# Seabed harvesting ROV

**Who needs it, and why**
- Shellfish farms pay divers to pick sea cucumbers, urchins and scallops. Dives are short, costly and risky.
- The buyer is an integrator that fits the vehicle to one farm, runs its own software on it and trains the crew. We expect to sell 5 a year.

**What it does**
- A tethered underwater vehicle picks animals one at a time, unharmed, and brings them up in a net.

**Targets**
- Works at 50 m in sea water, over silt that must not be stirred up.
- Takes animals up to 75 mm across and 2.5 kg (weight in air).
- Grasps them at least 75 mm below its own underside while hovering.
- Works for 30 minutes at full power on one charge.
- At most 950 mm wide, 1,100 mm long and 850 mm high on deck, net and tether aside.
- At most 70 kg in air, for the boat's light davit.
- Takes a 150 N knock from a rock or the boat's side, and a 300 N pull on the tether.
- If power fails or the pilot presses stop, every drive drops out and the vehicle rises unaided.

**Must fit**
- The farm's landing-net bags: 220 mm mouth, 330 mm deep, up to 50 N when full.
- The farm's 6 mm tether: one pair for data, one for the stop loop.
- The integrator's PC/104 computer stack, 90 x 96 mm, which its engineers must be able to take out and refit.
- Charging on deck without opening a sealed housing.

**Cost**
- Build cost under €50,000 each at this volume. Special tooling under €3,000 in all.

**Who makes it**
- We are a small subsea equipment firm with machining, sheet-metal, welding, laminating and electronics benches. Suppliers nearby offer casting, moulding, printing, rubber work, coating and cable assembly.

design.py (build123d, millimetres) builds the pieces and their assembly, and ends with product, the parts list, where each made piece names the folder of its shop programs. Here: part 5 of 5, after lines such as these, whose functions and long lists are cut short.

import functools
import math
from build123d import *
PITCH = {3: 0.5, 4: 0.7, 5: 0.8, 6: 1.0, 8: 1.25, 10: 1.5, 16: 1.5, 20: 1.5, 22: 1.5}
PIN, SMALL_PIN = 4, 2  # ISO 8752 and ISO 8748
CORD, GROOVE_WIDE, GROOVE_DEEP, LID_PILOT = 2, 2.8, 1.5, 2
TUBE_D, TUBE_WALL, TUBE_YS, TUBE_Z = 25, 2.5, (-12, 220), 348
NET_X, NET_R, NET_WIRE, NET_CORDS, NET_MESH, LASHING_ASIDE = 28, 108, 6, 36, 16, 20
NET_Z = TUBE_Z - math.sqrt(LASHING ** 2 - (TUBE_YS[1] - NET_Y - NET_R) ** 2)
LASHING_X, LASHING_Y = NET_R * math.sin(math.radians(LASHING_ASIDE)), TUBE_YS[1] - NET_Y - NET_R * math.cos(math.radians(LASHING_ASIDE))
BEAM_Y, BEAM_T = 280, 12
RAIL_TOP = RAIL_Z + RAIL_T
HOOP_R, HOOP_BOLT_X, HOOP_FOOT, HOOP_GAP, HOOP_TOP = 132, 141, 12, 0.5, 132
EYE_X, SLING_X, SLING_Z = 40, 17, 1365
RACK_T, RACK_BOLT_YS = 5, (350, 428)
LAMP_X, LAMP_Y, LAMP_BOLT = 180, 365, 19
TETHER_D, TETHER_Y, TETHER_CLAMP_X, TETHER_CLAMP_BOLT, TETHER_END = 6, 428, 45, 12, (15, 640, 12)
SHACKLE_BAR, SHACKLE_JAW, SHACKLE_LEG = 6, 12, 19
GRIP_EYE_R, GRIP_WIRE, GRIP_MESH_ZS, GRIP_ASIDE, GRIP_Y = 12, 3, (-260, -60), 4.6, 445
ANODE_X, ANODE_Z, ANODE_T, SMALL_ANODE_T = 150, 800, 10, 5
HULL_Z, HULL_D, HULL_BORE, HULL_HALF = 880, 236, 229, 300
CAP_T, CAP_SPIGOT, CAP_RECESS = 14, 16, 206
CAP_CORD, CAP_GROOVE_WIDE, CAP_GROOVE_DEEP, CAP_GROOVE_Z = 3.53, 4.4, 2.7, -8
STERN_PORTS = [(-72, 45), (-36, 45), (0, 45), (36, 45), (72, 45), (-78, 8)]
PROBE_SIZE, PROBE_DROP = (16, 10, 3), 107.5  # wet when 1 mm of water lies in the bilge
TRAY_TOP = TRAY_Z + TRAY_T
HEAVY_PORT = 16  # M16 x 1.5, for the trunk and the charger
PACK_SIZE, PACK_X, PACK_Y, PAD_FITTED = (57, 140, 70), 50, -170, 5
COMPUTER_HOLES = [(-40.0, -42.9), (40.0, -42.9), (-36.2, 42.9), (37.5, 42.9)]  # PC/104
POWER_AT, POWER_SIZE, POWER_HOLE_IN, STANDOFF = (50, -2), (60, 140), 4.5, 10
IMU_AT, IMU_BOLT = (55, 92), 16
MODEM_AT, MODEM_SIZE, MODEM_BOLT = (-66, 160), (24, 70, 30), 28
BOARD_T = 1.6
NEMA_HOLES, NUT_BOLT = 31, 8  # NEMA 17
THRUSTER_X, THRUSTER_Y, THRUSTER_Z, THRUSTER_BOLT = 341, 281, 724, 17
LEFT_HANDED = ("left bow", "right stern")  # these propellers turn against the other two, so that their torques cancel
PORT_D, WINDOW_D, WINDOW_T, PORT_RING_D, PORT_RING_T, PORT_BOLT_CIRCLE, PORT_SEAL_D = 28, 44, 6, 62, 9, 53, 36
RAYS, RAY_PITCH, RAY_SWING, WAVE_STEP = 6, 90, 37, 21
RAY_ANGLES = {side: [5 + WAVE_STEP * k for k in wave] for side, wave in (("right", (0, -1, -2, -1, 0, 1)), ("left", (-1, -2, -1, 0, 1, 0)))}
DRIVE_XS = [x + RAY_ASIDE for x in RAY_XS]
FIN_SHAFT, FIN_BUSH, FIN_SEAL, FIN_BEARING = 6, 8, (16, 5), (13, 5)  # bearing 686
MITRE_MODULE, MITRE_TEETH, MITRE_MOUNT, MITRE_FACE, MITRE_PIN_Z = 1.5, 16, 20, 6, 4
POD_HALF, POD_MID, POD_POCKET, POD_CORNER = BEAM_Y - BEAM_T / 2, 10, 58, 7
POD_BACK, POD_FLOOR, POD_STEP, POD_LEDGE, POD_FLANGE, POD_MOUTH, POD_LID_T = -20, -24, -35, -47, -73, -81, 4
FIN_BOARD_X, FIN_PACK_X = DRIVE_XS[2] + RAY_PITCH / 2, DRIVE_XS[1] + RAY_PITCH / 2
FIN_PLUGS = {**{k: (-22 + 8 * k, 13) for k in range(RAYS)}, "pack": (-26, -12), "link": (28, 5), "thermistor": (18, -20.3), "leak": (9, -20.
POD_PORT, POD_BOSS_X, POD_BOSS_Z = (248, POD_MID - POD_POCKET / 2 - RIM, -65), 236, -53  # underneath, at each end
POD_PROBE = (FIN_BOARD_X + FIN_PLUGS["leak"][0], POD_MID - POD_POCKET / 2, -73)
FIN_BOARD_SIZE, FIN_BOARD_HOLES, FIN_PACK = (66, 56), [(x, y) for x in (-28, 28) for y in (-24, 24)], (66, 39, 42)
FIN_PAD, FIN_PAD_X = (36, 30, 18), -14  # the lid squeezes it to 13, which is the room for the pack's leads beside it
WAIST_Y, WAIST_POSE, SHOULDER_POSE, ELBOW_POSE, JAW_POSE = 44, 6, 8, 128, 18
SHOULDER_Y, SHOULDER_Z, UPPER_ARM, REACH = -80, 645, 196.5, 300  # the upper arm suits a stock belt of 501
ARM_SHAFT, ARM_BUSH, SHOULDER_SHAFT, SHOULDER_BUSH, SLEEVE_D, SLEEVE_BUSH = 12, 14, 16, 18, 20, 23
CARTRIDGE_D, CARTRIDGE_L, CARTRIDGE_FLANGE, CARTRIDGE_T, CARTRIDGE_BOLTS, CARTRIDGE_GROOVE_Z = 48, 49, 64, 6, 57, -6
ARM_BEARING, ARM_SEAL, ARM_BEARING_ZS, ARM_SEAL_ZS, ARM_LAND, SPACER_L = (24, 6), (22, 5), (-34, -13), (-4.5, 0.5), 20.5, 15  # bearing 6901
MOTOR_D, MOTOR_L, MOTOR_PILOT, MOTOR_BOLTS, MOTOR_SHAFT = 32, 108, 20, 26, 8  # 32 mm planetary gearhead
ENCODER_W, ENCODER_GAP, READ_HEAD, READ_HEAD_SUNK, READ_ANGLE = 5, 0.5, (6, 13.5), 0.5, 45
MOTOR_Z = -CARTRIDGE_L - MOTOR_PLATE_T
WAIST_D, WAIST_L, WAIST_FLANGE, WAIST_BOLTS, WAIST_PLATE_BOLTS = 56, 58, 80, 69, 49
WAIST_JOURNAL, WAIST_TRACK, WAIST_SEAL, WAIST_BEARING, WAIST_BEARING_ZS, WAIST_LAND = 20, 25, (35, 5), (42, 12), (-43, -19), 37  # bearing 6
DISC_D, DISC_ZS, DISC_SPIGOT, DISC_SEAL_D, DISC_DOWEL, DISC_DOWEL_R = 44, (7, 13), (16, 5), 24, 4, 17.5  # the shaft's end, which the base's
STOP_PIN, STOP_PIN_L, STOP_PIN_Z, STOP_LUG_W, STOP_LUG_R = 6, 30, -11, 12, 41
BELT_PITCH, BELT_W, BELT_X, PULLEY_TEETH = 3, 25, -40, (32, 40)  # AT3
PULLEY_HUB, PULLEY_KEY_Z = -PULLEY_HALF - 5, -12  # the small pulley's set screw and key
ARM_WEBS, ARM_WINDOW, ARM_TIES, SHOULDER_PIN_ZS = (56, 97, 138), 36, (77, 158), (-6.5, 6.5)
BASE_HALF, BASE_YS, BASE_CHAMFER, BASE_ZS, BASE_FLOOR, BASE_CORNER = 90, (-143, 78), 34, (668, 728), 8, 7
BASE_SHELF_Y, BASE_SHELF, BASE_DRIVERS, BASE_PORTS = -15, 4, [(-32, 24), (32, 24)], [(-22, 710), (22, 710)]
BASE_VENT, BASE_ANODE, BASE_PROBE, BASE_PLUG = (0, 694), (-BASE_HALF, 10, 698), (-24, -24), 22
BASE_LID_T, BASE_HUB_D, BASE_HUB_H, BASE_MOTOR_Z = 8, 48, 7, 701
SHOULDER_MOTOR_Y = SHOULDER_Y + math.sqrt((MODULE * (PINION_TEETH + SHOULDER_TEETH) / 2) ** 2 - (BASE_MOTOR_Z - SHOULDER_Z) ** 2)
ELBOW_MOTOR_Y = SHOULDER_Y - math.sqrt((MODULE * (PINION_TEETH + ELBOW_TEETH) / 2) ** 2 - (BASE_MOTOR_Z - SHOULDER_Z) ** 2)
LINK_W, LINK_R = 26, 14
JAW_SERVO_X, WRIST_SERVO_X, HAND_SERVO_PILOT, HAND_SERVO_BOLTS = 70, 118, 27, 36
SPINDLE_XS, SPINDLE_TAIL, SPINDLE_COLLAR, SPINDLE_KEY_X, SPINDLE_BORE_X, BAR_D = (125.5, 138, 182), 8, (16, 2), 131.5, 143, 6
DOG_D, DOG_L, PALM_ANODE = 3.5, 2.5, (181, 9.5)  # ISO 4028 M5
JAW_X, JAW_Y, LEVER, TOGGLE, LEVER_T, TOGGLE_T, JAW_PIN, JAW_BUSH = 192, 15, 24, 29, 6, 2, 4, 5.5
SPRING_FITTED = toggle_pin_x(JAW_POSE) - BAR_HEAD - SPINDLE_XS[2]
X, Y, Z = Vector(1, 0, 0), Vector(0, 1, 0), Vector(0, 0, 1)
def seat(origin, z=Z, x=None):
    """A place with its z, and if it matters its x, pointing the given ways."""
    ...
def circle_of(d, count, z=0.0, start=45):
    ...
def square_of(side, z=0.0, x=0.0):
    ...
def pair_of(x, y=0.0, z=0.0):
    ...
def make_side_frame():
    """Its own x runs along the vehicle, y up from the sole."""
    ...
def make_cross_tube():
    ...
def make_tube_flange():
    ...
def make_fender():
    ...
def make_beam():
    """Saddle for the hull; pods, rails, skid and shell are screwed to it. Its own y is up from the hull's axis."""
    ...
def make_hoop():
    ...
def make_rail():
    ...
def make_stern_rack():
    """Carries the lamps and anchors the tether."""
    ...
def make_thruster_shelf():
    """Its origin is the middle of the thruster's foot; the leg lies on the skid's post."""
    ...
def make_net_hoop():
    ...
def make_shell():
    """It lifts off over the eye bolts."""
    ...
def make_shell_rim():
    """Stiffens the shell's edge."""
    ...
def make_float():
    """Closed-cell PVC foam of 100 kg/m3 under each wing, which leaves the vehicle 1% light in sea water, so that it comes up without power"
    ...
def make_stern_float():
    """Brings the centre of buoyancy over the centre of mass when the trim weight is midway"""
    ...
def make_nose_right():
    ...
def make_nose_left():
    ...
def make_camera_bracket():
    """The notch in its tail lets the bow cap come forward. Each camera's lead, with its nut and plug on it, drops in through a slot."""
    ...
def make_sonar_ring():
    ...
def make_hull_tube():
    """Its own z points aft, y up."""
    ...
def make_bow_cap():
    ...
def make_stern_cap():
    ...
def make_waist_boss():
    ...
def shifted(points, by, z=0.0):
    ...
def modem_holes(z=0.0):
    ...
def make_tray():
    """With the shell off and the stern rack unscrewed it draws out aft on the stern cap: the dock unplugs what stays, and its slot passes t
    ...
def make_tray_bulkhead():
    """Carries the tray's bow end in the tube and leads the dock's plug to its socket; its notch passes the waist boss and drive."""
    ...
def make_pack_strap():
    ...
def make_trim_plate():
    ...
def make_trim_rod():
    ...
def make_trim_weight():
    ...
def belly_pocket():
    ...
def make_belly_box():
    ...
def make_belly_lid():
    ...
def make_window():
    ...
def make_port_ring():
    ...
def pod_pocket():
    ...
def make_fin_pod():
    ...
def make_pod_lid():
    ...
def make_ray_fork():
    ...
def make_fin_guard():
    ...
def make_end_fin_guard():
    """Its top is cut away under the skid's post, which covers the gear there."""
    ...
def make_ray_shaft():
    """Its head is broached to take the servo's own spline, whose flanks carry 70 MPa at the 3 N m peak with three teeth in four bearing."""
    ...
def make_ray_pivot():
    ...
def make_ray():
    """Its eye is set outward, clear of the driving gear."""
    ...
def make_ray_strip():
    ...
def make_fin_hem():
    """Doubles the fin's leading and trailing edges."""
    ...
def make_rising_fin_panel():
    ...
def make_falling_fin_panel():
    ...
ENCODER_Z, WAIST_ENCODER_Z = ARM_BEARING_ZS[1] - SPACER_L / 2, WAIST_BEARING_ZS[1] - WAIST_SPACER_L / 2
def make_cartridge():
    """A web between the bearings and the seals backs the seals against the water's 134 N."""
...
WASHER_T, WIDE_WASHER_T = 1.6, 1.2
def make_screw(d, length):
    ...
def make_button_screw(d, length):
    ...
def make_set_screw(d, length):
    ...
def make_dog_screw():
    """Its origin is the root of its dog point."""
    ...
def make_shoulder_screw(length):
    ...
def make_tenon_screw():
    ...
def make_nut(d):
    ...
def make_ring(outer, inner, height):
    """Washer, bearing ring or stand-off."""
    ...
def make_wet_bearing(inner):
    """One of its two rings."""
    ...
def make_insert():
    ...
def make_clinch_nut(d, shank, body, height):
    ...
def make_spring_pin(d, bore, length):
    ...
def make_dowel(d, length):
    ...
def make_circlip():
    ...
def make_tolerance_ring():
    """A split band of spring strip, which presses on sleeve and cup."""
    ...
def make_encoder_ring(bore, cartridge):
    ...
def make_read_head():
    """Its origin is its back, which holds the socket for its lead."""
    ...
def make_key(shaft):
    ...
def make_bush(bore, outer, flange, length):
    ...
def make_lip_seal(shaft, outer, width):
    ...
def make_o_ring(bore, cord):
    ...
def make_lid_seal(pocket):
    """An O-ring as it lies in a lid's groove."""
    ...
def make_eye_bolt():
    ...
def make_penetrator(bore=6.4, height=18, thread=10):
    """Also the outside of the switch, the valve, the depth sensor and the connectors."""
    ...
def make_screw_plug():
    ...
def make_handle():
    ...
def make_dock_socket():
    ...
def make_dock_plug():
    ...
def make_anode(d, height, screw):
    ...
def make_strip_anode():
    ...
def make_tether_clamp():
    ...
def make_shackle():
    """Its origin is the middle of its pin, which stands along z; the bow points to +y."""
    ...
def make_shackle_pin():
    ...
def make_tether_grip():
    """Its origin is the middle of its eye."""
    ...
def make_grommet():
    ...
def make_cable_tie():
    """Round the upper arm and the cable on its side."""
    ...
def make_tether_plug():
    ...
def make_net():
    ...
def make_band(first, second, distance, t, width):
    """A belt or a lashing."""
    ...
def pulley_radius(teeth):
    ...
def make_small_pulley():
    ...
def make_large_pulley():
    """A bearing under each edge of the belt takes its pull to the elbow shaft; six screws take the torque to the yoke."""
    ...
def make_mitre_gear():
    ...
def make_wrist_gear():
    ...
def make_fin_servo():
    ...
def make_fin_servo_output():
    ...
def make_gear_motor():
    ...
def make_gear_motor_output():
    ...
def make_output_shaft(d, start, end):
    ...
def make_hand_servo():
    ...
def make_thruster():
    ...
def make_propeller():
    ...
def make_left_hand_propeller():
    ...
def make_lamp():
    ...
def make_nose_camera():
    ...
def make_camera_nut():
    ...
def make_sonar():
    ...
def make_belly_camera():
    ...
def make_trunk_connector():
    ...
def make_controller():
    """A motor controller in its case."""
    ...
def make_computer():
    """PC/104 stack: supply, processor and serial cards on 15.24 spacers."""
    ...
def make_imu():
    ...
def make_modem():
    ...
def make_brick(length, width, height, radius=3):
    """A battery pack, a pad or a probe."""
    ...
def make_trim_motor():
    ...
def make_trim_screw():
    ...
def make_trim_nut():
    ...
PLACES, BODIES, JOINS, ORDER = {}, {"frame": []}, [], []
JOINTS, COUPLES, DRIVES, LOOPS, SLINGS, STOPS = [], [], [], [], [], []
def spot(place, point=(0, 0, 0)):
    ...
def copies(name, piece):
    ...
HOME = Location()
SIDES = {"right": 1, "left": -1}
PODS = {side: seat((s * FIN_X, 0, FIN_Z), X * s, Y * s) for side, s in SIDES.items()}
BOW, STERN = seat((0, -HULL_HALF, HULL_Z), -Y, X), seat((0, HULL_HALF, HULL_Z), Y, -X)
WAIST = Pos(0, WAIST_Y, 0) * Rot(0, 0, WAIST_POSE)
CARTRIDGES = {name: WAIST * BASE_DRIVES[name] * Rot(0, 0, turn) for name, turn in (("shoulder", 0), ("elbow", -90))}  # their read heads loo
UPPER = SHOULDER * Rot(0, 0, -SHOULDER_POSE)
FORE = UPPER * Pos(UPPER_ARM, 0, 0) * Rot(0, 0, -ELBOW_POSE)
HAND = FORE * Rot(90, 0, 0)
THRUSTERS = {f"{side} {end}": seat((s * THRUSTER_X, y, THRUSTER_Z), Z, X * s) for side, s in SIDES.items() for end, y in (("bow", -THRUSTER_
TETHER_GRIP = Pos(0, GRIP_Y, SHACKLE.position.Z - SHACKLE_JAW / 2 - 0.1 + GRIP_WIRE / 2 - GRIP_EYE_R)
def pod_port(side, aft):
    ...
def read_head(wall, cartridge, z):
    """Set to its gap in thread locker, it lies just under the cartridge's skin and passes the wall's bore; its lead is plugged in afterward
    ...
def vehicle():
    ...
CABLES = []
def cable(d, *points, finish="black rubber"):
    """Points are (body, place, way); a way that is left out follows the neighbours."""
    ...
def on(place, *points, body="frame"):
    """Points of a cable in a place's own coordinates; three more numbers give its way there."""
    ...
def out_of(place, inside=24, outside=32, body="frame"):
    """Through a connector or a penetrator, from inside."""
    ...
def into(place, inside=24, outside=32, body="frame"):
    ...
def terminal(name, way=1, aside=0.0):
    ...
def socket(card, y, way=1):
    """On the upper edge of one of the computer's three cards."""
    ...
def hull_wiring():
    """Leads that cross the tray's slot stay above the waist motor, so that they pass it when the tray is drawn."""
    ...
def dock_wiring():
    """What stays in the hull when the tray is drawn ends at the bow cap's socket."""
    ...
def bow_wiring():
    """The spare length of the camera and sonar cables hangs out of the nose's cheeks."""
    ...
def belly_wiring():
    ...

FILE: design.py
def stern_wiring():
    ports = [STERN * Pos(*p, CAP_T) for p in STERN_PORTS]
    clamped = [(TETHER_CLAMP_X, TETHER_Y + y, RAIL_TOP + RACK_T + 5.5, 0, 1, 0) for y in (-10, 14)]
    # The tether is one length of 100 m with an aramid core, from the hull's connector to the console; the grip takes its pull to the rack. It is drawn short
    cable(TETHER_D, *on(HOME, (*MODEM_AT, TRAY_TOP + MODEM_SIZE[2], 0, 0, 1), (-40, 200, 915)), *out_of(ports[2]), *on(HOME, (8, 374, 895), (34, 386, 812), *clamped, (34, 474, 750), (12, 462, 716)),
          *on(TETHER_GRIP, *((0, GRIP_ASIDE, z, 0, 0, -1) for z in GRIP_MESH_ZS[::-1])), *on(HOME, (-4, 500, 300), (8, 556, 70), (*TETHER_END, 0, 1, 0)), finish="yellow plastic")
    cable(2, *terminal("stop"), *on(HOME, (40, 120, 915)), *on(ports[2], (0, 0, -8, 0, 0, 1)), finish="red plastic")
    for (side, s), link_port, lamp_port in zip(SIDES.items(), ports[0:5:4], ports[1:4:2]):
        cable(4, *terminal("lamps"), *on(HOME, (32, 85, 918), (s * 30, 180, 925)), *out_of(lamp_port),
              *on(HOME, (s * 62, 372, 902), (s * 146, 368, 835), (s * LAMP_X, LAMP_Y, RAIL_TOP + 10, 0, 0, -1)))
        cable(2, *socket(0, 4 - s * 4), *on(HOME, (s * 4 - 64, 50, 950), (s * 34, 180, 936)), *on(lamp_port, (0, 0, -8, 0, 0, 1)), finish="white plastic")
        pod = PODS[side]
        board = pod * seat((FIN_BOARD_X, POD_MID, POD_LEDGE - BOARD_T), -Z)
        cable(5, *socket(1, 8 - s * 8), *on(HOME, (s * 12 - 48, 44, 956), (s * 66, 170, 934)), *out_of(link_port, outside=20),
              *on(HOME, (s * 86, 348, 895), (s * 110, 338, 820), (s * 119, 304, 801, 0, -1, 0), (s * 119, 262, 801, 0, -1, 0), (s * 124, 214, 760), (s * 134, 212, 700), (s * 152, 238, 690)), *into(pod_port(side, 1), 8))
        z = POD_PORT[2] + 7
        cable(3, *on(pod_port(side, 1), (0, 0, -8, 0, 0, -1)), *on(pod, (s * 230, -14.5, z, -s, 0, 0), (FIN_BOARD_X + s * 38, -14.5, z, -s, 0, 0), (FIN_BOARD_X + 22 + s * 5, -6, z - 10)), *on(board, (*FIN_PLUGS["link"], 0, 0, 0, -1)))
        cable(2, *on(pod, (POD_PROBE[0], POD_PROBE[1] + PROBE_SIZE[2], POD_PROBE[2], 0, 1, 0)), *on(board, (*FIN_PLUGS["leak"], 0, 0, 0, -1)))
        low, high = (POD_MID + e * (POD_POCKET / 2 - 2.5) for e in (-1, 1))  # the channels between the servos' ends and the pod's walls
        for d, x, z, plug, aside, finish in ((3, 12, -75, "pack", 2.5, "black rubber"), (3, 17, -71.5, "pack", -2.5, "red plastic"), (2, 8, -77.5, "thermistor", 0, "white plastic")):
            cable(d, *on(pod, (FIN_PACK_X + x, POD_MID, POD_FLOOR - FIN_PACK[2], 0, 1, -1), *((DRIVE_XS[2] + along, high - 2, z, 1, 0, 0) for along in (-11, 5))),
                  *on(board * Pos(0, aside, 0), (*FIN_PLUGS[plug], 0, 0, 0, -1)), finish=finish)
        for k, x in enumerate(DRIVE_XS):
            e, foot = (1 if x < FIN_BOARD_X else -1), POD_LEDGE - 26
            run = [(at, low, foot + 4 * abs(k - 2.5) - 2, e, 0, 0) for at in (x + e * 45, FIN_BOARD_X - e * 36)] if abs(x - FIN_BOARD_X) > RAY_PITCH else []
            cable(2, *on(pod, (x, POD_MID - 20, foot, 0, -1, 0), (x + e * 6.5, low, foot, e, 0, 0), *run), *on(board, (*FIN_PLUGS[k], 0, 0, 0, -1)), finish="orange plastic")
    cable(6, *terminal("arm"), *on(HOME, (60, 50, 900), (78, 140, 890)), *out_of(ports[5], outside=20),
          *on(HOME, (40, 368, 862), (-80, 356, 838), (-112, 304, 791, 0, -1, 0), (-112, 262, 791, 0, -1, 0), (-124, 232, 752), (-190, 222, 728), (-254, 226, 700), (-244, 230, 610), (-214, 230, 528), (-184, 228, 542),
              (-232, 216, 650), (-222, 204, 715), (-165, 200, 712), (-156, 206, 650), (-200, 200, 622), (-222, 188, 670), (-160, 184, 700), (-70, 190, 700)),
          *into(WAIST * seat((BASE_PORTS[0][0], BASE_YS[1], BASE_PORTS[0][1]), Y), 16, body="arm base"), *on(WAIST, (-22, 36, 698, 0, -1, -1), body="arm base"))


def arm_wiring():
    base, top, tail = dict(body="arm base"), BASE_ZS[0] + BASE_FLOOR + BASE_SHELF + 18, BASE_HALF + MOTOR_Z - MOTOR_L + 8
    cable(3, *on(WAIST, (-16, 24, top, 0, 0, 1), (0, 24, top + 15), (16, 24, top, 0, 0, -1), **base), finish="red plastic")
    cable(2, *on(WAIST, (*BASE_PROBE, BASE_ZS[0] + BASE_FLOOR + PROBE_SIZE[2], 0, 0, 1), (-24, -6, top + 10), (-24, 8, top, 0, 0, -1), **base))
    cable(3, *on(WAIST, (-36, 10, top, 0, 0, 1), (-50, -8, top + 13), (tail, SHOULDER_MOTOR_Y + 15, BASE_MOTOR_Z, 0, -1, 0), **base))
    cable(3, *on(WAIST, (20, 10, top, 0, 0, 1), (16, -20, 720), (16, -56, 722), (36, -80, 722), (-tail, ELBOW_MOTOR_Y, BASE_MOTOR_Z + 15, 2, -0.5, -1), **base))
    for name, way in (("shoulder", [(62, -17, 722), (20, -13, 722, -1, 0, 0), (-8, -13, 720), (-29, 12, top, 0, 0, -1)]), ("elbow", [(-66, -40, 723), (-44, 14, 723), (4, 32, 720), (28, 32, top, 0, 0, -1)])):
        cable(2, *on(read_head(CARTRIDGES[name], CARTRIDGE_D, ENCODER_Z), (0, 0, 0, 0, 0, 1), **base), *on(WAIST, *way, **base))
    cable(4, *on(WAIST, (22, 38, top, 0, 1, 1), **base), *out_of(WAIST * seat((BASE_PORTS[1][0], BASE_YS[1], BASE_PORTS[1][1]), Y), 16, **base), *on(WAIST, (40, 135, 680), (48, 60, 625), (40, -50, 615), **base),
          *on(UPPER, (10, -12, 24), (44, 2, 20), *((x, 0, LINK_W / 2 + 2.2, 1, 0, 0) for x in ARM_TIES), (UPPER_ARM - 4, 0, 42), body="upper arm"),
          *on(FORE, (30, 25, 26), (52, 31, -10), (64, 38, -42), (JAW_SERVO_X, 21, -58, 0, -1, 0), body="forearm"), finish="blue plastic")
    cable(4, *on(FORE, (JAW_SERVO_X, 21, -36, 0, 1, 0), (94, 42, -38), (WRIST_SERVO_X, 21, -40, 0, -1, 0), body="forearm"), finish="blue plastic")


def harness():
    for wiring in (hull_wiring, dock_wiring, bow_wiring, belly_wiring, stern_wiring, arm_wiring):
        wiring()
    for s in (-1, 1):
        bow, stern = ([(s * EYE_X, e * (BEAM_Y - 12), HULL_Z + HOOP_TOP + 32), (s * SLING_X, e * 30, SLING_Z - 18)] for e in (-1, 1))
        cable(4, *on(HOME, *bow, (s * SLING_X, 0, SLING_Z), *stern[::-1]), finish="stainless steel")  # a wire sling from eye to eye


# ================================================================ Pieces
ALU, SHEET, STAINLESS, BRONZE, ACETAL = "aluminium 6061-T6", "aluminium 5052-H32", "stainless steel 316", "phosphor bronze", "acetal (POM)"
YELLOW, ORANGE, CREAM, BLACK, BRIGHT, STEEL = "#f5a91c paint", "#d4741a anodised aluminium", "#e0d6b4 paint", "#1e1f22 anodised aluminium", "aluminium", "stainless steel"
FIN_SERVO = "digital servo 40 x 20, 8.4 V 3 A, 3.4 N m, 0.13 s per 60 degrees, steel gears, 25T output spline"
GEAR_MOTOR = "servo gear motor 24 V 60 W, 32 mm planetary gearhead 246:1, 8 N m, 12 N m peak, keyed shaft, with multi-turn absolute encoder"
HAND_SERVO = "sealed underwater servo 24 V 1.2 A, 2 N m, 3.4 N m peak, CAN, cross-drilled 6 mm shaft"
WET_BALL_BEARING = "sealed salt-water ball bearing 15 x 24 x 5 (size 6802), stainless rings, ceramic balls, C3, 1.1 kN static"
THRUSTER = "ducted brushless thruster 24 V 70 W, with right- or left-hand propeller"
TRUNK = "subsea bulkhead connector M20 x 1.5, 12 ways, 20 A, with plug and locking sleeve"
D_SHACKLE = "D shackle 6 mm with hexagon socket pin, A4, 2.5 kN working load"
TRIM_DRIVE = "stepper motor NEMA 17, 24 V 1 A, with driver, Tr8x2 lead screw and nut"


def made(name, material, finish):
    return name, {"folder": name.lower().replace(" ", "_"), "material": material, "finish": finish}


def standard(name):
    return {"bought": name, "finish": STEEL, "material": STAINLESS}


def bought(name, finish, grams, material=None, threads=None):
    return {key: value for key, value in dict(bought=name, finish=finish, grams=grams, material=material, threads=threads).items() if value}


def rubber(name, grams):
    return bought(name, "black rubber", grams, "rubber NBR")


def male(d, start, end):
    return [{"male": True, "d": d, "pitch": PITCH[d], "from": [0, 0, start], "to": [0, 0, end]}]


def tapped(d, points, out, depth):
    return [{"male": False, "d": d, "pitch": PITCH[d], "from": list(p), "to": list(Vector(p) - out * depth)} for p in points]


MADE = dict([
    made("Side frame", "HDPE", "white plastic"),
    made("Cross tube", ALU, "white paint"),
    made("Tube flange", ALU, "white paint"),
    made("Fender", "HDPE", "#f2c21c plastic"),
    made("Beam", ALU, ORANGE),
    made("Hoop", ALU, ORANGE),
    made("Rail", ALU, ORANGE),
    made("Stern rack", SHEET, YELLOW),
    made("Thruster shelf", SHEET, YELLOW),
    made("Net hoop", STAINLESS, "#1f9c7c paint"),
    made("Shell", "ASA", "#f5a91c plastic"),
    made("Shell rim", "ASA", "#f5a91c plastic"),
    made("Float", "foam", "#e8d9a0 plastic"),
    made("Stern float", "foam", "#e8d9a0 plastic"),
    made("Nose right", "PA12", CREAM),
    made("Nose left", "PA12", CREAM),
    made("Camera bracket", SHEET, BLACK),
    made("Sonar ring", ACETAL, "#e6dcbc plastic"),
    made("Hull tube", ALU, ORANGE),
    made("Bow cap", ALU, ORANGE),
    made("Stern cap", ALU, ORANGE),
    made("Waist boss", ALU, ORANGE),
    made("Tray", SHEET, BRIGHT),
    made("Tray bulkhead", ACETAL, "white plastic"),
    made("Pack strap", SHEET, BRIGHT),
    made("Trim plate", ALU, BRIGHT),
    made("Trim rod", STAINLESS, STEEL),
    made("Trim weight", "brass C360", "brass"),
    made("Belly box", ALU, YELLOW),
    made("Belly lid", ALU, YELLOW),
    made("Window", "acrylic", "clear"),
    made("Port ring", ALU, BLACK),
    made("Fin pod", ALU, ORANGE),
    made("Pod lid", ALU, ORANGE),
    made("Ray fork", ALU, BRIGHT),
    made("Ray shaft", STAINLESS, STEEL),
    made("Ray pivot", STAINLESS, STEEL),
    made("Ray", ALU, BLACK),
    made("Ray strip", SHEET, BRIGHT),
    made("Fin hem", "silicone", "#eceef0 plastic"),
    made("Rising fin panel", "silicone", "#eceef0 plastic"),
    made("Falling fin panel", "silicone", "#eceef0 plastic"),
    made("Fin guard", "PA12", "black plastic"),
    made("End fin guard", "PA12", "black plastic"),
    made("Cartridge", ALU, BRIGHT),
    made("Motor plate", ALU, BRIGHT),
    made("Bearing spacer", ALU, BRIGHT),
    made("Waist cartridge", ALU, BRIGHT),
    made("Waist motor plate", ALU, BRIGHT),
    made("Waist spacer", ALU, BRIGHT),
    made("Waist shaft", STAINLESS, STEEL),
    made("Pinion shaft", STAINLESS, STEEL),
    made("Pinion", STAINLESS, STEEL),
    made("Shoulder wheel", BRONZE, "bronze"),
    made("Elbow wheel", BRONZE, "bronze"),
    made("Arm base", ALU, ORANGE),
    made("Base lid", ALU, ORANGE),
    made("Shoulder shaft", STAINLESS, STEEL),
    made("Idler sleeve", STAINLESS, STEEL),
    made("Upper arm", ALU, BLACK),
    made("Elbow eccentric", ALU, BRIGHT),
    made("Upper belt guard", "PA12", "black plastic"),
    made("Lower belt guard", "PA12", "black plastic"),
    made("Shoulder guard", "PA12", "#d4741a plastic"),
    made("Elbow guard", "PA12", "#d4741a plastic"),
    made("Elbow shaft", STAINLESS, STEEL),
    made("Elbow yoke", ALU, BRIGHT),
    made("Forearm", ACETAL, "black plastic"),
    made("Forearm cover", ACETAL, "black plastic"),
    made("Jaw crank", STAINLESS, STEEL),
    made("Crank spacer", ACETAL, "white plastic"),
    made("Jaw slider", BRONZE, "bronze"),
    made("Wrist spindle", STAINLESS, STEEL),
    made("Palm", ALU, ORANGE),
    made("Draw bar", BRONZE, "bronze"),
    made("Jaw spring", "stainless steel 304", STEEL),
    made("Jaw lever", STAINLESS, STEEL),
    made("Toggle link", BRONZE, "bronze"),
    made("Cage cup", "PA12", "#e4e03c plastic"),
    made("Power board", "FR4", "green plastic"),
    made("Fin board", "FR4", "green plastic"),
    made("Clutch sleeve", BRONZE, "bronze"),
])
BOUGHT = {
    "Screw M3x8": standard("ISO4762 M3x8"),
    "Screw M3x10": standard("ISO4762 M3x10"),
    "Screw M3x12": standard("ISO4762 M3x12"),
    "Screw M3x14": standard("ISO4762 M3x14"),
    "Screw M3x16": standard("ISO4762 M3x16"),
    "Screw M3x40": standard("ISO4762 M3x40"),
    "Screw M3x70": standard("ISO4762 M3x70"),
    "Screw M4x8": standard("ISO4762 M4x8"),
    "Screw M4x10": standard("ISO4762 M4x10"),
    "Screw M4x12": standard("ISO4762 M4x12"),
    "Screw M4x16": standard("ISO4762 M4x16"),
    "Screw M4x20": standard("ISO4762 M4x20"),
    "Screw M4x25": standard("ISO4762 M4x25"),
    "Screw M4x30": standard("ISO4762 M4x30"),
    "Screw M5x16": standard("ISO4762 M5x16"),
    "Screw M5x20": standard("ISO4762 M5x20"),
    "Screw M5x25": standard("ISO4762 M5x25"),
    "Screw M5x35": standard("ISO4762 M5x35"),
    "Screw M6x16": standard("ISO4762 M6x16"),
    "Screw M6x25": standard("ISO4762 M6x25"),
    "Screw M6x35": standard("ISO4762 M6x35"),
    "Screw M10x25": standard("ISO4762 M10x25"),
    "Button screw M3x8": standard("ISO7380 M3x8"),
    "Button screw M3x10": standard("ISO7380 M3x10"),
    "Button screw M4x12": standard("ISO7380 M4x12"),
    "Button screw M5x12": standard("ISO7380 M5x12"),
    "Button screw M5x16": standard("ISO7380 M5x16"),
    "Set screw M4x5": standard("ISO4026 M4x5"),
    "Set screw M5x5": standard("ISO4026 M5x5"),
    "Dog screw M5x8": bought("dog-point set screw ISO 4028 M5 x 8, A4", STEEL, 1, STAINLESS, male(5, 8 - DOG_L, 0)),
    "Nut M3": standard("ISO10511 M3"),
    "Nut M4": standard("ISO10511 M4"),
    "Nut M5": standard("ISO7040 M5"),
    "Nut M6": standard("ISO7040 M6"),
    "Washer M6": standard("ISO7089 M6"),
    "Camera nut": standard("ISO4035 M10"),
    "Insert M4": {"bought": "INSERT M4x6"},
    "Stand-off": standard("STANDOFF M3x10"),
    "Clinch nut M3": standard("CLINCH M3"),
    "Clinch nut M4": standard("CLINCH M4"),
    "Shoulder screw 4x8": bought("shoulder screw 4 x 8, M3, A4", STEEL, 2, STAINLESS, male(3, -8.2, -13.2)),
    "Shoulder screw 4x10": bought("shoulder screw 4 x 10, M3, A4", STEEL, 2, STAINLESS, male(3, -10.2, -15.2)),
    "Shoulder screw 4x20": bought("shoulder screw 4 x 20, M3, A4", STEEL, 3, STAINLESS, male(3, -20.2, -25.2)),
    "Shoulder screw 6x35": bought("shoulder screw 6 x 35, M5, A4", STEEL, 11, STAINLESS, male(5, -35, -43)),
    "Wide washer": bought("washer ISO 7093 5.3 x 15 x 1.2, A4", STEEL, 1.5, STAINLESS),
    "Rubber washer": rubber("rubber washer 5.3 x 15 x 1", 0.2),
    "Sealing washer": rubber("rubber washer 4.2 x 8 x 1", 0.1),
    "Spring pin": bought("spring pin ISO 8752 4 x 28, stainless", STEEL, 2, STAINLESS),
    "Coiled pin": bought("coiled spring pin ISO 8748 2 x 14, stainless, 2.5 kN in double shear", STEEL, 0.3, STAINLESS),
    "Dowel": standard("ISO2338 4x10"),
    "Stop pin": standard("ISO2338 6x30"),
    "Circlip": bought("circlip DIN 471 20 x 1.2, stainless", STEEL, 1.5, "stainless spring steel 301"),
    "Tolerance ring": {**bought("tolerance ring BN 15 x 14, torque limiting, slips at 12 N m", STEEL, 1.5, "stainless spring steel 301"), "flexible": True},
    "Light tolerance ring": {**bought("tolerance ring BN 15 x 14, torque limiting, light strip, slips at 6.5 N m", STEEL, 1, "stainless spring steel 301"), "flexible": True},
    "Encoder ring": bought("magnetic code ring 12 x 19 x 5 on a steel hub, absolute", "dark grey paint", 5),
    "Waist encoder ring": bought("magnetic code ring 20 x 27 x 5 on a steel hub, absolute", "dark grey paint", 8),
    "Read head": bought("read head M6 for a magnetic code ring, SSI, 5 V 0.3 W, with keyed socket", STEEL, 2, None, male(READ_HEAD[0], 0, -READ_HEAD[1])),
    "Key": bought("parallel key DIN 6885 A 4 x 4 x 18, A4", STEEL, 2, STAINLESS),
    "Low key": bought("low parallel key DIN 6885-3 A 5 x 3 x 18, A4", STEEL, 2, STAINLESS),
    "Shoulder key": bought("parallel key DIN 6885 A 5 x 5 x 20, A4", STEEL, 4, STAINLESS),
    "Wrist key": bought("parallel key DIN 6885 A 2 x 2 x 10, A4", STEEL, 0.3, STAINLESS),
    "Eye bolt": bought("lifting eye bolt DIN 580 M8, A4, 140 kg", STEEL, 55, STAINLESS, male(8, 0, -13)),
    "Bush 4": bought("plain polymer bush 4 x 5.5 x 6", "dark grey plastic", 0.1, ACETAL),
    "Bush 6": bought("flanged polymer bush 6 x 8 x 6", "dark grey plastic", 1, ACETAL),
    "Long bush 6": bought("flanged polymer bush 6 x 8 x 15", "dark grey plastic", 1, ACETAL),
    "Bush 12": bought("flanged polymer bush 12 x 14 x 11", "dark grey plastic", 1, ACETAL),
    "Bush 15": bought("flanged polymer bush 15 x 17 x 9", "dark grey plastic", 1, ACETAL),
    "Bush 16": bought("flanged polymer bush 16 x 18 x 12", "dark grey plastic", 1, ACETAL),
    "Bush 20": bought("flanged polymer bush 20 x 23 x 12", "dark grey plastic", 2, ACETAL),
    "Fin bearing": {"bought": "BEARING 686"},
    "Fin bearing race": {"bought": "BEARING 686"},
    "Arm bearing": {"bought": "BEARING 6901"},
    "Arm bearing race": {"bought": "BEARING 6901"},
    "Waist bearing": {"bought": "BEARING 6004"},
    "Waist bearing race": {"bought": "BEARING 6004"},
    "Wet bearing": bought(WET_BALL_BEARING, STEEL, 4.5, "stainless steel 420"),
    "Wet bearing race": bought(WET_BALL_BEARING, STEEL, 2.5, "stainless steel 420"),
    "Fin lip seal": rubber("radial shaft seal 6 x 16 x 5, 10 bar", 1.5),
    "Arm lip seal": rubber("radial shaft seal 12 x 22 x 5, 10 bar", 2.5),
    "Waist lip seal": rubber("radial shaft seal 25 x 35 x 5, 10 bar", 4),
    "Cap O-ring": rubber("O-ring AS568-268, as stretched into its groove", 8),
    "Cartridge O-ring": {"bought": "ORING 44.5x2"},
    "Waist O-ring": {"bought": "ORING 52.5x2"},
    "Hub O-ring": {"bought": "ORING 22x2"},
    "Window O-ring": {"bought": "ORING 34x2"},
    "Pod O-ring": rubber("O-ring 370 x 2", 4.5),
    "Belly O-ring": rubber("O-ring 230 x 2", 3),
    "Base O-ring": rubber("O-ring 205 x 2", 2.5),
    "Penetrator": bought("potted cable penetrator M10 with face seal", BRIGHT, 9, ALU, male(10, 0, -8)),
    "Bow trunk connector": bought("keyed subsea bulkhead connector M16 x 1.5, 12 ways, 20 A, with its 20 mm plug", BLACK, 45, ALU, male(HEAVY_PORT, 0, -8)),
    "Connector": bought("keyed subsea bulkhead connector M10, 8 ways, 10 A, with its 14 mm plug", BLACK, 22, ALU, male(10, 0, -8)),
    "Charge port": bought("keyed subsea bulkhead connector M16 x 1.5, 12 ways, with blanking plug", BLACK, 40, ALU, male(HEAVY_PORT, 0, -8)),
    "Dock socket": bought("blind-mate drawer socket, 4 contacts of 20 A and 40 of 5 A, floating, with guide funnel", "black plastic", 25),
    "Dock plug": bought("blind-mate drawer plug, 4 contacts of 20 A and 40 of 5 A", "black plastic", 30),
    "Screw plug": bought("hexagon socket screw plug M22 x 1.5 with captive seal, anodised", BLACK, 17, ALU, male(BASE_PLUG, 0, -12)),
    "Handle": bought("strap handle, 132 mm centres, anodised", BLACK, 39, ALU),
    "Grommet": rubber("grommet for a 28 mm hole in 12 mm plate", 4),
    "Cable tie": {**bought("cable tie 3.6 x 150", "black plastic", 0.5, "PA6"), "flexible": True},
    "Bundle tie": {**bought("cable tie 3.6 x 100", "white plastic", 0.3, "PA6"), "flexible": True},
    "Main switch": bought("sealed rotary switch M10, 24 V 5 A, with face seal", "red paint", 16, ALU, male(10, 0, -8)),
    "Vent plug": bought("pressure relief and vacuum test plug M10 with face seal", BLACK, 9, ALU, male(10, 0, -8)),
    "Depth sensor": bought("pressure sensor M10, 30 bar, 3.3 V, with face seal", "red paint", 12, ALU, male(10, 0, -8)),
    "Trunk connector": bought(TRUNK, "black plastic", 200, None, male(20, 0, -12)),
    "Locking sleeve": bought(TRUNK, STEEL, 90, STAINLESS),
    "Tether plug": bought("push-pull plug, 8 ways, on the tether's dry end at the console", "black plastic", 45),
    "Anode": bought("zinc anode 38 x 10", "zinc", 65, "zinc"),
    "Strip anode": bought("zinc anode 32 x 18 x 5", "zinc", 20, "zinc"),
    "Button anode": bought("zinc anode 14 x 5", "zinc", 4, "zinc"),
    "Tether clamp": bought("two-bolt cable clamp 6 mm with rubber insert", "black plastic", 9, "PA6"),
    "Shackle": bought(D_SHACKLE, STEEL, 20, STAINLESS, tapped(SHACKLE_BAR, [(0, 0, -SHACKLE_JAW / 2)], Z, SHACKLE_BAR)),
    "Shackle pin": bought(D_SHACKLE, STEEL, 7, STAINLESS, male(SHACKLE_BAR, -SHACKLE_JAW / 2, -SHACKLE_JAW / 2 - SHACKLE_BAR)),
    "Tether grip": bought("lace-up wire cable grip with offset eye, for 5 to 8 mm, A4, 1 kN working load", STEEL, 30, STAINLESS),
    "Net": bought("landing net bag, knotless nylon mesh, 220 x 330", "#1fae8a plastic", 70, "fabric"),
    "Lashing": bought("net twine 1.5 mm", "#1fae8a plastic", 1, "fabric"),
    "Mitre gear": bought("mitre gear, module 1.5, 16 teeth, bore 6 with 2 mm pin hole, duplex stainless", STEEL, 22, STAINLESS),
    "Ray gear": bought("mitre gear, module 1.5, 16 teeth, bore 6 with 2 mm pin hole, marine bronze CuAl10Ni", "bronze", 21, BRONZE),
    "Wrist gear": bought("mitre gear, module 1.5, 16 teeth, bore 8 with keyway, marine bronze CuAl10Ni", "bronze", 19, BRONZE, tapped(4, [(0, 8, MITRE_PIN_Z)], Y, 4)),
    "Small pulley": bought("timing pulley AT3, 32 teeth, bore 20 with keyway, stainless", STEEL, 115, STAINLESS, tapped(4, [(0, 15, PULLEY_HUB)], Y, 5)),
    "Large pulley": bought("timing pulley AT3, 40 teeth, with two 24 mm bearing seats and six bolt holes", BLACK, 55, ALU),
    "Belt": bought("timing belt 25 AT3 501, stainless cords", "black rubber", 28, "TPU"),
    "Fin servo": bought(FIN_SERVO, "black plastic", 73),
    "Fin servo output": bought(FIN_SERVO, STEEL, 2),
    "Gear motor": bought(GEAR_MOTOR, "dark grey paint", 420, None, tapped(3, circle_of(MOTOR_BOLTS, 4), Z, 6.5)),
    "Gear motor output": bought(GEAR_MOTOR, STEEL, 13),
    "Hand servo": bought(HAND_SERVO, "#2a5cc0 paint", 140),
    "Hand servo output": bought(HAND_SERVO, STEEL, 6),
    "Thruster": bought(THRUSTER, "#24282e plastic", 400, None, tapped(4, circle_of(2 * THRUSTER_BOLT, 4), -Z, 8)),
    "Propeller": bought(THRUSTER, "#24282e plastic", 25),
    "Left-hand propeller": bought(THRUSTER, "#24282e plastic", 25),
    "Trim motor": bought(TRIM_DRIVE, BLACK, 280, None, tapped(3, square_of(NEMA_HOLES), Z, 5)),
    "Trim screw": bought(TRIM_DRIVE, STEEL, 60),
    "Trim nut": bought(TRIM_DRIVE, "brass", 12),
    "Servo driver": bought("CAN position controller 24 V, 5 A, 15 A peak, with two encoder inputs and a sensor input", "dark grey paint", 60),
    "Thruster controller": bought("dual brushless speed controller 24 V, 2 x 10 A", "dark grey paint", 60),
    "Computer": bought("PC/104 computer stack with 24 V supply, Ethernet, USB, RS-232, CAN, I2C, PWM outputs and 24 V inputs, 18 W", "green plastic", 420, None, tapped(3, shifted(COMPUTER_HOLES, (0, 0)), -Z, 7)),
    "Inertial unit": bought("inertial measurement unit, RS-232, 5 V 0.5 W", "orange paint", 55, None, tapped(3, pair_of(IMU_BOLT), -Z, 7)),
    "Tether modem": bought("two-wire Ethernet tether modem, 80 Mbit/s over 300 m, 24 V 3 W", "dark grey paint", 45, None, tapped(3, modem_holes(), -Z, 7)),
    "Leak probe": bought("self-adhesive leak probe", "blue plastic", 1),
    "Main pack": bought("lithium-ion battery pack 7S3P 24 V 10.5 Ah with 15 A protection board, fuse and thermistor", "blue plastic", 1100),
    "Fin pack": bought("lithium battery pack 2S2P 8.4 V 7 Ah with 20 A protection board and thermistor, leads on top", "blue plastic", 250),
    "Pack pad": bought("self-adhesive foam pad 50 x 30 x 7", "black rubber", 1, "foam"),
    "Fin pack pad": bought("self-adhesive foam pad 36 x 30 x 18", "black rubber", 2, "foam"),
    "Nose camera": bought("sealed USB camera, 100 m, 5 V 1.5 W", "#14181e plastic", 170, None, male(10, 0, -16)),
    "Belly camera": bought("USB camera with lens, 5 V 2 W", "black plastic", 110),
    "Sonar": bought("scanning sonar head, 24 V 4 W", "#30343a plastic", 290),
    "Lamp": bought("sealed LED work lamp, 24 V 15 W, with PWM dimming input", "#d9d2cc plastic", 620, None, tapped(5, pair_of(LAMP_BOLT), Z, 10)),
}


def stroke(beat):
    """Both fins at one instant of a whole wave that runs from bow to stern."""
    return {f"{side} ray {k + 1}": round(30 * math.sin(math.radians(beat - 360 / (RAYS - 1) * (k if s > 0 else RAYS - 1 - k))) - angle, 1) for side, s in SIDES.items() for k, angle in enumerate(RAY_ANGLES[side])}


def show():
    stowed = (WAIST_POSE, SHOULDER_POSE, ELBOW_POSE, 0, JAW_POSE)
    poses = [stowed, (-10, 70, 95, 0, 22), (-25, 108, 12, 70, 28), (-25, 108, 12, 70, 0), (-5, 70, 95, 0, 0), (10, 0, 130, 0, 0),
             (155, 0, 130, 0, 0), (155, 0, 130, -40, 28), (155, 0, 130, 40, 28), (130, 0, 130, 0, 0), (10, 0, 130, 0, 0)]
    steps, count = [], 3 * (len(poses) - 1)
    for k in range(1, count + 1):
        before, after, share = poses[(k - 1) // 3], poses[(k + 2) // 3], ((k - 1) % 3 + 1) / 3
        arm = {joint: round(a + (b - a) * share - drawn, 1) for joint, a, b, drawn in zip(("waist", "shoulder", "elbow", "wrist", "jaws"), before, after, stowed)}
        spin = {f"{name} propeller": 200 * (-k if name in LEFT_HANDED else k) for name in THRUSTERS}
        steps.append({"move": {**arm, **stroke(90 * k), **spin, "trim": round(20 * math.sin(math.pi * k / count))}, "seconds": 0.25, "steady": True})
    return steps


if __name__ == "__main__":
    vehicle()
    harness()
    assembly = Compound(children=[
        *copies("Side frame", make_side_frame()),  # Side frame
        *copies("Cross tube", make_cross_tube()),  # Cross tube
        *copies("Tube flange", make_tube_flange()),  # Tube flange
        *copies("Fender", make_fender()),  # Fender
        *copies("Beam", make_beam()),  # Beam
        *copies("Hoop", make_hoop()),  # Hoop
        *copies("Rail", make_rail()),  # Rail
        *copies("Stern rack", make_stern_rack()),  # Stern rack
        *copies("Thruster shelf", make_thruster_shelf()),  # Thruster shelf
        *copies("Net hoop", make_net_hoop()),  # Net hoop
        *copies("Shell", make_shell()),  # Shell
        *copies("Shell rim", make_shell_rim()),  # Shell rim
        *copies("Float", make_float()),  # Float
        *copies("Stern float", make_stern_float()),  # Stern float
        *copies("Nose right", make_nose_right()),  # Nose right
        *copies("Nose left", make_nose_left()),  # Nose left
        *copies("Camera bracket", make_camera_bracket()),  # Camera bracket
        *copies("Sonar ring", make_sonar_ring()),  # Sonar ring
        *copies("Hull tube", make_hull_tube()),  # Hull tube
        *copies("Bow cap", make_bow_cap()),  # Bow cap
        *copies("Stern cap", make_stern_cap()),  # Stern cap
        *copies("Waist boss", make_waist_boss()),  # Waist boss
        *copies("Tray", make_tray()),  # Tray
        *copies("Tray bulkhead", make_tray_bulkhead()),  # Tray bulkhead
        *copies("Pack strap", make_pack_strap()),  # Pack strap
        *copies("Trim plate", make_trim_plate()),  # Trim plate
        *copies("Trim rod", make_trim_rod()),  # Trim rod
        *copies("Trim weight", make_trim_weight()),  # Trim weight
        *copies("Belly box", make_belly_box()),  # Belly box
        *copies("Belly lid", make_belly_lid()),  # Belly lid
        *copies("Window", make_window()),  # Window
        *copies("Port ring", make_port_ring()),  # Port ring
        *copies("Fin pod", make_fin_pod()),  # Fin pod
        *copies("Pod lid", make_pod_lid()),  # Pod lid
        *copies("Ray fork", make_ray_fork()),  # Ray fork
        *copies("Ray shaft", make_ray_shaft()),  # Ray shaft
        *copies("Ray pivot", make_ray_pivot()),  # Ray pivot
        *copies("Ray", make_ray()),  # Ray
        *copies("Ray strip", make_ray_strip()),  # Ray strip
        *copies("Fin hem", make_fin_hem()),  # Fin hem
        *copies("Rising fin panel", make_rising_fin_panel()),  # Rising fin panel
        *copies("Falling fin panel", make_falling_fin_panel()),  # Falling fin panel
        *copies("Fin guard", make_fin_guard()),  # Fin guard
        *copies("End fin guard", make_end_fin_guard()),  # End fin guard
        *copies("Cartridge", make_cartridge()),  # Cartridge
        *copies("Motor plate", make_motor_plate()),  # Motor plate
        *copies("Bearing spacer", make_bearing_spacer()),  # Bearing spacer
        *copies("Waist cartridge", make_waist_cartridge()),  # Waist cartridge
        *copies("Waist motor plate", make_waist_motor_plate()),  # Waist motor plate
        *copies("Waist spacer", make_waist_spacer()),  # Waist spacer
        *copies("Waist shaft", make_waist_shaft()),  # Waist shaft
        *copies("Pinion shaft", make_pinion_shaft()),  # Pinion shaft
        *copies("Pinion", make_pinion()),  # Pinion
        *copies("Shoulder wheel", make_shoulder_wheel()),  # Shoulder wheel

        *copies("Elbow wheel", make_elbow_wheel()),  # Elbow wheel
        *copies("Arm base", make_arm_base()),  # Arm base
        *copies("Base lid", make_base_lid()),  # Base lid
        *copies("Shoulder shaft", make_shoulder_shaft()),  # Shoulder shaft
        *copies("Idler sleeve", make_idler_sleeve()),  # Idler sleeve
        *copies("Upper arm", make_upper_arm()),  # Upper arm
        *copies("Elbow eccentric", make_elbow_eccentric()),  # Elbow eccentric
        *copies("Upper belt guard", make_upper_belt_guard()),  # Upper belt guard
        *copies("Lower belt guard", make_lower_belt_guard()),  # Lower belt guard
        *copies("Shoulder guard", make_shoulder_guard()),  # Shoulder guard
        *copies("Elbow guard", make_elbow_guard()),  # Elbow guard
        *copies("Elbow shaft", make_elbow_shaft()),  # Elbow shaft
        *copies("Elbow yoke", make_elbow_yoke()),  # Elbow yoke
        *copies("Forearm", make_forearm()),  # Forearm
        *copies("Forearm cover", make_forearm_cover()),  # Forearm cover
        *copies("Jaw crank", make_jaw_crank()),  # Jaw crank
        *copies("Crank spacer", make_crank_spacer()),  # Crank spacer
        *copies("Jaw slider", make_jaw_slider()),  # Jaw slider
        *copies("Wrist spindle", make_wrist_spindle()),  # Wrist spindle
        *copies("Palm", make_palm()),  # Palm
        *copies("Draw bar", make_draw_bar()),  # Draw bar
        *copies("Jaw spring", make_jaw_spring()),  # Jaw spring
        *copies("Jaw lever", make_jaw_lever()),  # Jaw lever
        *copies("Toggle link", make_toggle_link()),  # Toggle link
        *copies("Cage cup", make_cage_cup()),  # Cage cup
        *copies("Power board", make_power_board()),  # Power board
        *copies("Fin board", make_fin_board()),  # Fin board
        *copies("Clutch sleeve", make_clutch_sleeve()),  # Clutch sleeve
        *copies("Screw M3x8", make_screw(3, 8)),  # Screw M3x8
        *copies("Screw M3x10", make_screw(3, 10)),  # Screw M3x10
        *copies("Screw M3x12", make_screw(3, 12)),  # Screw M3x12
        *copies("Screw M3x14", make_screw(3, 14)),  # Screw M3x14
        *copies("Screw M3x16", make_screw(3, 16)),  # Screw M3x16
        *copies("Screw M3x40", make_screw(3, 40)),  # Screw M3x40
        *copies("Screw M3x70", make_screw(3, 70)),  # Screw M3x70
        *copies("Screw M4x8", make_screw(4, 8)),  # Screw M4x8
        *copies("Screw M4x10", make_screw(4, 10)),  # Screw M4x10
        *copies("Screw M4x12", make_screw(4, 12)),  # Screw M4x12
        *copies("Screw M4x16", make_screw(4, 16)),  # Screw M4x16
        *copies("Screw M4x20", make_screw(4, 20)),  # Screw M4x20
        *copies("Screw M4x25", make_screw(4, 25)),  # Screw M4x25
        *copies("Screw M4x30", make_screw(4, 30)),  # Screw M4x30
        *copies("Screw M5x16", make_screw(5, 16)),  # Screw M5x16
        *copies("Screw M5x20", make_screw(5, 20)),  # Screw M5x20
        *copies("Screw M5x25", make_screw(5, 25)),  # Screw M5x25
        *copies("Screw M5x35", make_screw(5, 35)),  # Screw M5x35
        *copies("Screw M6x16", make_screw(6, 16)),  # Screw M6x16
        *copies("Screw M6x25", make_screw(6, 25)),  # Screw M6x25
        *copies("Screw M6x35", make_screw(6, 35)),  # Screw M6x35
        *copies("Screw M10x25", make_screw(10, 25)),  # Screw M10x25
        *copies("Button screw M3x8", make_button_screw(3, 8)),  # Button screw M3x8
        *copies("Button screw M3x10", make_button_screw(3, 10)),  # Button screw M3x10
        *copies("Button screw M4x12", make_button_screw(4, 12)),  # Button screw M4x12
        *copies("Button screw M5x12", make_button_screw(5, 12)),  # Button screw M5x12
        *copies("Button screw M5x16", make_button_screw(5, 16)),  # Button screw M5x16
        *copies("Set screw M4x5", make_set_screw(4, 5)),  # Set screw M4x5
        *copies("Set screw M5x5", make_set_screw(5, 5)),  # Set screw M5x5
        *copies("Dog screw M5x8", make_dog_screw()),  # Dog screw M5x8
        *copies("Nut M3", make_nut(3)),  # Nut M3
        *copies("Nut M4", make_nut(4)),  # Nut M4
        *copies("Nut M5", make_nut(5)),  # Nut M5
        *copies("Nut M6", make_nut(6)),  # Nut M6
        *copies("Washer M6", make_ring(12, 6.4, WASHER_T)),  # Washer M6
        *copies("Camera nut", make_camera_nut()),  # Camera nut
        *copies("Insert M4", make_insert()),  # Insert M4
        *copies("Stand-off", make_ring(4.2, 3, STANDOFF)),  # Stand-off
        *copies("Clinch nut M3", make_clinch_nut(3, 4.2, 6.3, 1.5)),  # Clinch nut M3
        *copies("Clinch nut M4", make_clinch_nut(4, 5.4, 7.9, 2)),  # Clinch nut M4
        *copies("Shoulder screw 4x8", make_shoulder_screw(8)),  # Shoulder screw 4x8
        *copies("Shoulder screw 4x10", make_shoulder_screw(10)),  # Shoulder screw 4x10
        *copies("Shoulder screw 4x20", make_shoulder_screw(20)),  # Shoulder screw 4x20
        *copies("Shoulder screw 6x35", make_tenon_screw()),  # Shoulder screw 6x35
        *copies("Wide washer", make_ring(15, 5.3, WIDE_WASHER_T)),  # Wide washer
        *copies("Rubber washer", make_ring(15, 5.3, 1)),  # Rubber washer
        *copies("Sealing washer", make_ring(8, 4.2, 1)),  # Sealing washer
        *copies("Spring pin", make_spring_pin(PIN, 2.4, 28)),  # Spring pin
        *copies("Coiled pin", make_spring_pin(SMALL_PIN, 1, 14)),  # Coiled pin
        *copies("Dowel", make_dowel(DISC_DOWEL, 10)),  # Dowel
        *copies("Stop pin", make_dowel(STOP_PIN, STOP_PIN_L)),  # Stop pin
        *copies("Circlip", make_circlip()),  # Circlip
        *copies("Tolerance ring", make_tolerance_ring()),  # Tolerance ring
        *copies("Light tolerance ring", make_tolerance_ring()),  # Light tolerance ring
        *copies("Encoder ring", make_encoder_ring(ARM_SHAFT, CARTRIDGE_D)),  # Encoder ring
        *copies("Waist encoder ring", make_encoder_ring(WAIST_JOURNAL, WAIST_D)),  # Waist encoder ring
        *copies("Read head", make_read_head()),  # Read head
        *copies("Key", make_key(ARM_SHAFT)),  # Key
        *copies("Low key", make_key(SLEEVE_D)),  # Low key
        *copies("Shoulder key", make_key(SHOULDER_SHAFT)),  # Shoulder key
        *copies("Wrist key", make_key(SPINDLE_TAIL)),  # Wrist key
        *copies("Eye bolt", make_eye_bolt()),  # Eye bolt
        *copies("Bush 4", make_ring(JAW_BUSH, JAW_PIN + 0.02, LEVER_T)),  # Bush 4
        *copies("Bush 6", make_bush(6, 8, 12, 6)),  # Bush 6
        *copies("Long bush 6", make_bush(6, 8, 12, 15)),  # Long bush 6
        *copies("Bush 12", make_bush(12, 14, 18, 11)),  # Bush 12
        *copies("Bush 15", make_bush(15, 17, 23, 9)),  # Bush 15
        *copies("Bush 16", make_bush(16, 18, 24, 12)),  # Bush 16
        *copies("Bush 20", make_bush(20, 23, 30, 12)),  # Bush 20
        *copies("Fin bearing", make_ring(13, 8.6, 5)),  # Fin bearing
        *copies("Fin bearing race", make_ring(8.2, 6, 5)),  # Fin bearing race
        *copies("Arm bearing", make_ring(24, 16.2, 6)),  # Arm bearing
        *copies("Arm bearing race", make_ring(15.8, 12, 6)),  # Arm bearing race
        *copies("Waist bearing", make_ring(42, 27.4, 12)),  # Waist bearing
        *copies("Waist bearing race", make_ring(27, 20, 12)),  # Waist bearing race
        *copies("Wet bearing", make_wet_bearing(inner=False)),  # Wet bearing
        *copies("Wet bearing race", make_wet_bearing(inner=True)),  # Wet bearing race
        *copies("Fin lip seal", make_lip_seal(FIN_SHAFT, *FIN_SEAL)),  # Fin lip seal
        *copies("Arm lip seal", make_lip_seal(ARM_SHAFT, *ARM_SEAL)),  # Arm lip seal
        *copies("Waist lip seal", make_lip_seal(WAIST_TRACK, *WAIST_SEAL)),  # Waist lip seal
        *copies("Cap O-ring", make_o_ring(HULL_BORE - CAP_GROOVE_DEEP - CAP_CORD, CAP_CORD)),  # Cap O-ring
        *copies("Cartridge O-ring", make_o_ring(44.5, CORD)),  # Cartridge O-ring
        *copies("Waist O-ring", make_o_ring(52.5, CORD)),  # Waist O-ring
        *copies("Hub O-ring", make_o_ring(DISC_SEAL_D - CORD, CORD)),  # Hub O-ring
        *copies("Window O-ring", make_o_ring(PORT_SEAL_D - CORD, CORD)),  # Window O-ring
        *copies("Pod O-ring", make_lid_seal(pod_pocket())),  # Pod O-ring
        *copies("Belly O-ring", make_lid_seal(belly_pocket())),  # Belly O-ring
        *copies("Base O-ring", make_lid_seal(base_pocket())),  # Base O-ring
        *copies("Penetrator", make_penetrator()),  # Penetrator
        *copies("Bow trunk connector", make_penetrator(9.4, 30, HEAVY_PORT)),  # Bow trunk connector
        *copies("Connector", make_penetrator(6.4, 30)),  # Connector
        *copies("Charge port", make_penetrator(0, 24, HEAVY_PORT)),  # Charge port
        *copies("Dock socket", make_dock_socket()),  # Dock socket
        *copies("Dock plug", make_dock_plug()),  # Dock plug
        *copies("Screw plug", make_screw_plug()),  # Screw plug
        *copies("Handle", make_handle()),  # Handle
        *copies("Grommet", make_grommet()),  # Grommet
        *copies("Cable tie", make_cable_tie()),  # Cable tie
        *copies("Bundle tie", make_ring(17, 15, 3.6)),  # Bundle tie
        *copies("Main switch", make_penetrator(0, 26)),  # Main switch
        *copies("Vent plug", make_penetrator(0, 14)),  # Vent plug
        *copies("Depth sensor", make_penetrator(0, 12)),  # Depth sensor
        *copies("Trunk connector", make_trunk_connector()),  # Trunk connector
        *copies("Locking sleeve", make_ring(37, 30, 32)),  # Locking sleeve
        *copies("Tether plug", make_tether_plug()),  # Tether plug
        *copies("Anode", make_anode(38, ANODE_T, 6)),  # Anode
        *copies("Strip anode", make_strip_anode()),  # Strip anode
        *copies("Button anode", make_anode(14, SMALL_ANODE_T, 3)),  # Button anode
        *copies("Tether clamp", make_tether_clamp()),  # Tether clamp
        *copies("Shackle", make_shackle()),  # Shackle
        *copies("Shackle pin", make_shackle_pin()),  # Shackle pin
        *copies("Tether grip", make_tether_grip()),  # Tether grip
        *copies("Net", make_net()),  # Net
        *copies("Lashing", make_band(TUBE_D / 2, NET_WIRE / 2 + 0.6, math.hypot(LASHING_Y, TUBE_Z - NET_Z), 1.5, 3)),  # Lashing
        *copies("Mitre gear", make_mitre_gear()),  # Mitre gear
        *copies("Ray gear", make_mitre_gear()),  # Ray gear
        *copies("Wrist gear", make_wrist_gear()),  # Wrist gear
        *copies("Small pulley", make_small_pulley()),  # Small pulley
        *copies("Large pulley", make_large_pulley()),  # Large pulley
        *copies("Belt", make_band(*map(pulley_radius, PULLEY_TEETH), UPPER_ARM, 1, BELT_W)),  # Belt
        *copies("Fin servo", make_fin_servo()),  # Fin servo
        *copies("Fin servo output", make_fin_servo_output()),  # Fin servo output
        *copies("Gear motor", make_gear_motor()),  # Gear motor
        *copies("Gear motor output", make_gear_motor_output()),  # Gear motor output
        *copies("Hand servo", make_hand_servo()),  # Hand servo
        *copies("Hand servo output", make_output_shaft(FIN_SHAFT, -9.9, 14.5)),  # Hand servo output
        *copies("Thruster", make_thruster()),  # Thruster
        *copies("Propeller", make_propeller()),  # Propeller
        *copies("Left-hand propeller", make_left_hand_propeller()),  # Left-hand propeller
        *copies("Trim motor", make_trim_motor()),  # Trim motor
        *copies("Trim screw", make_trim_screw()),  # Trim screw
        *copies("Trim nut", make_trim_nut()),  # Trim nut
        *copies("Servo driver", make_controller()),  # Servo driver
        *copies("Thruster controller", make_controller()),  # Thruster controller
        *copies("Computer", make_computer()),  # Computer
        *copies("Inertial unit", make_imu()),  # Inertial unit
        *copies("Tether modem", make_modem()),  # Tether modem
        *copies("Leak probe", make_brick(*PROBE_SIZE, 1)),  # Leak probe
        *copies("Main pack", make_brick(*PACK_SIZE, 9)),  # Main pack
        *copies("Fin pack", make_brick(*FIN_PACK)),  # Fin pack
        *copies("Pack pad", make_brick(50, 30, 7, 1)),  # Pack pad
        *copies("Fin pack pad", make_brick(*FIN_PAD, 1)),  # Fin pack pad
        *copies("Nose camera", make_nose_camera()),  # Nose camera
        *copies("Belly camera", make_belly_camera()),  # Belly camera
        *copies("Sonar", make_sonar()),  # Sonar
        *copies("Lamp", make_lamp()),  # Lamp
    ])
    product = {
        "name": "Seabed harvesting ROV with undulating fins", "yearly": 5,
        "pieces": {**MADE, **BOUGHT}, "bodies": BODIES, "joins": JOINS, "order": ORDER,
        "joints": JOINTS, "couples": COUPLES, "loops": LOOPS, "stops": STOPS, "slings": SLINGS, "drives": DRIVES,
        "springs": [{"copy": "Jaw spring-1", "from": ["hand", spot(HAND, (SPINDLE_XS[2], 0, 0))], "to": ["draw bar", spot(HAND, (SPINDLE_XS[2] + SPRING_FITTED, 0, 0))]}],
        "tools": [{"on": "Palm-1", "at": spot(HAND, (REACH, 0, 0)), "payload_kg": 2.5}],  # in air; under water the catch weighs a small part of that
        # Rails. Two packs side by side, 24 V 15 A each and fused within, to the power board, which makes two rails:
        #   logic, 24 V 2 A: fuse 3 A, main switch, computer; its cards feed the three cameras (USB), sonar, inertial unit and depth sensor
        #   drive, 24 V 24 A: relay, then fuses of 15 A (thrusters), 10 A (arm base) and 7.5 A (waist, trim, lamps)
        #   Both pass the board's 1 milliohm shunt. Its monitor gives the packs' volts and amperes to the computer by I2C, which counts the charge:
        #   the console warns at 30 % (15 minutes at full load), and at 15 % or 22.4 V the arm and lamps are stopped and the vehicle surfaces.
        #   Each pod has its own pack, 8.4 V 18 A peak, to its fin board: fuse 20 A, then one switched rail for servos and logic.
        # Charging, 2.5 A through a diode and a fuse, all at the stern port, each pod by its link cable. All four packs' thermistors go there to the charger.
        # Tether: one pair to the modem, which has Ethernet and 24 V from the computer and carries the video (6 of 80 Mbit/s); one pair for the stop loop.
        # Stop. Two relay coils run through the main switch and the console's stop button.
        #   One relay feeds the drive rail, the other closes the pods' enable pairs: every drive drops out and the computer stays on. There are no brakes or fans.
        # Leaks warn the pilot, who keeps thrust to surface: the hull's two probes by the power board's alarm lead, each pod's by its fin board,
        #   the arm base's by a driver's input and CAN, the belly box's by a pair in the trunk. Each of the five housings has a relief and vacuum test plug.
        # The dock between tray and bow cap carries both nose cameras, the sonar, the trunk, the waist motor, its read head and the bow's probe.
        # Waist motor, its encoder and the read head behind its clutch: servo driver on the tray, with a CAN lead from the computer. Trim stepper: its own driver, chained from there.
        # Shoulder and elbow motors, encoders and read heads: two servo drivers in the arm base; power and CAN by the 6 mm cable from the stern, with a loop for the waist.
        # Wrist and jaw servos: their own drivers, chained on the blue cable from the base along the upper arm.
        # Thrusters: two dual controllers in the belly box, fed by the 9 mm trunk from the bow (2 x 1.5 mm2), which also carries their CAN and the belly camera's USB.
        # Fin servos: six leads to each fin board, which takes RS-232 and the enable pair by the 5 mm cable from the stern.
        # Lamps: 4 mm cables from the stern, with 24 V and a PWM lead from the computer, which dims them or puts them out.
        # The housings are closed and tested first, and cabled from outside: each lead has a plug that passes every hole on its way.
        #   The trunk's 20 mm plug and the pods' and arm's 14 mm plugs pass the grommets' 23, the lamps' and thrusters' the 18 mm holes; the cameras' leads drop into slots.
        "cables": CABLES,
        "show": show(),
        "balances": True,  # it swims
        "stands": False,
        "spec": {
            "grams": 52000,
            "volts": 24,
            "loads": [{"on": "Palm-1", "newtons": 25, "way": [0, 0, -1], "at": spot(HAND, (REACH, 0, 0))}, {"on": "Net hoop-1", "newtons": 50, "way": [0, 0, -1]},
                      {"on": "Thruster-1", "newtons": 150, "way": [1, 0, 0]}, {"on": "Shackle-1", "newtons": 300, "way": [0, 1, 0]}],
        },
    }
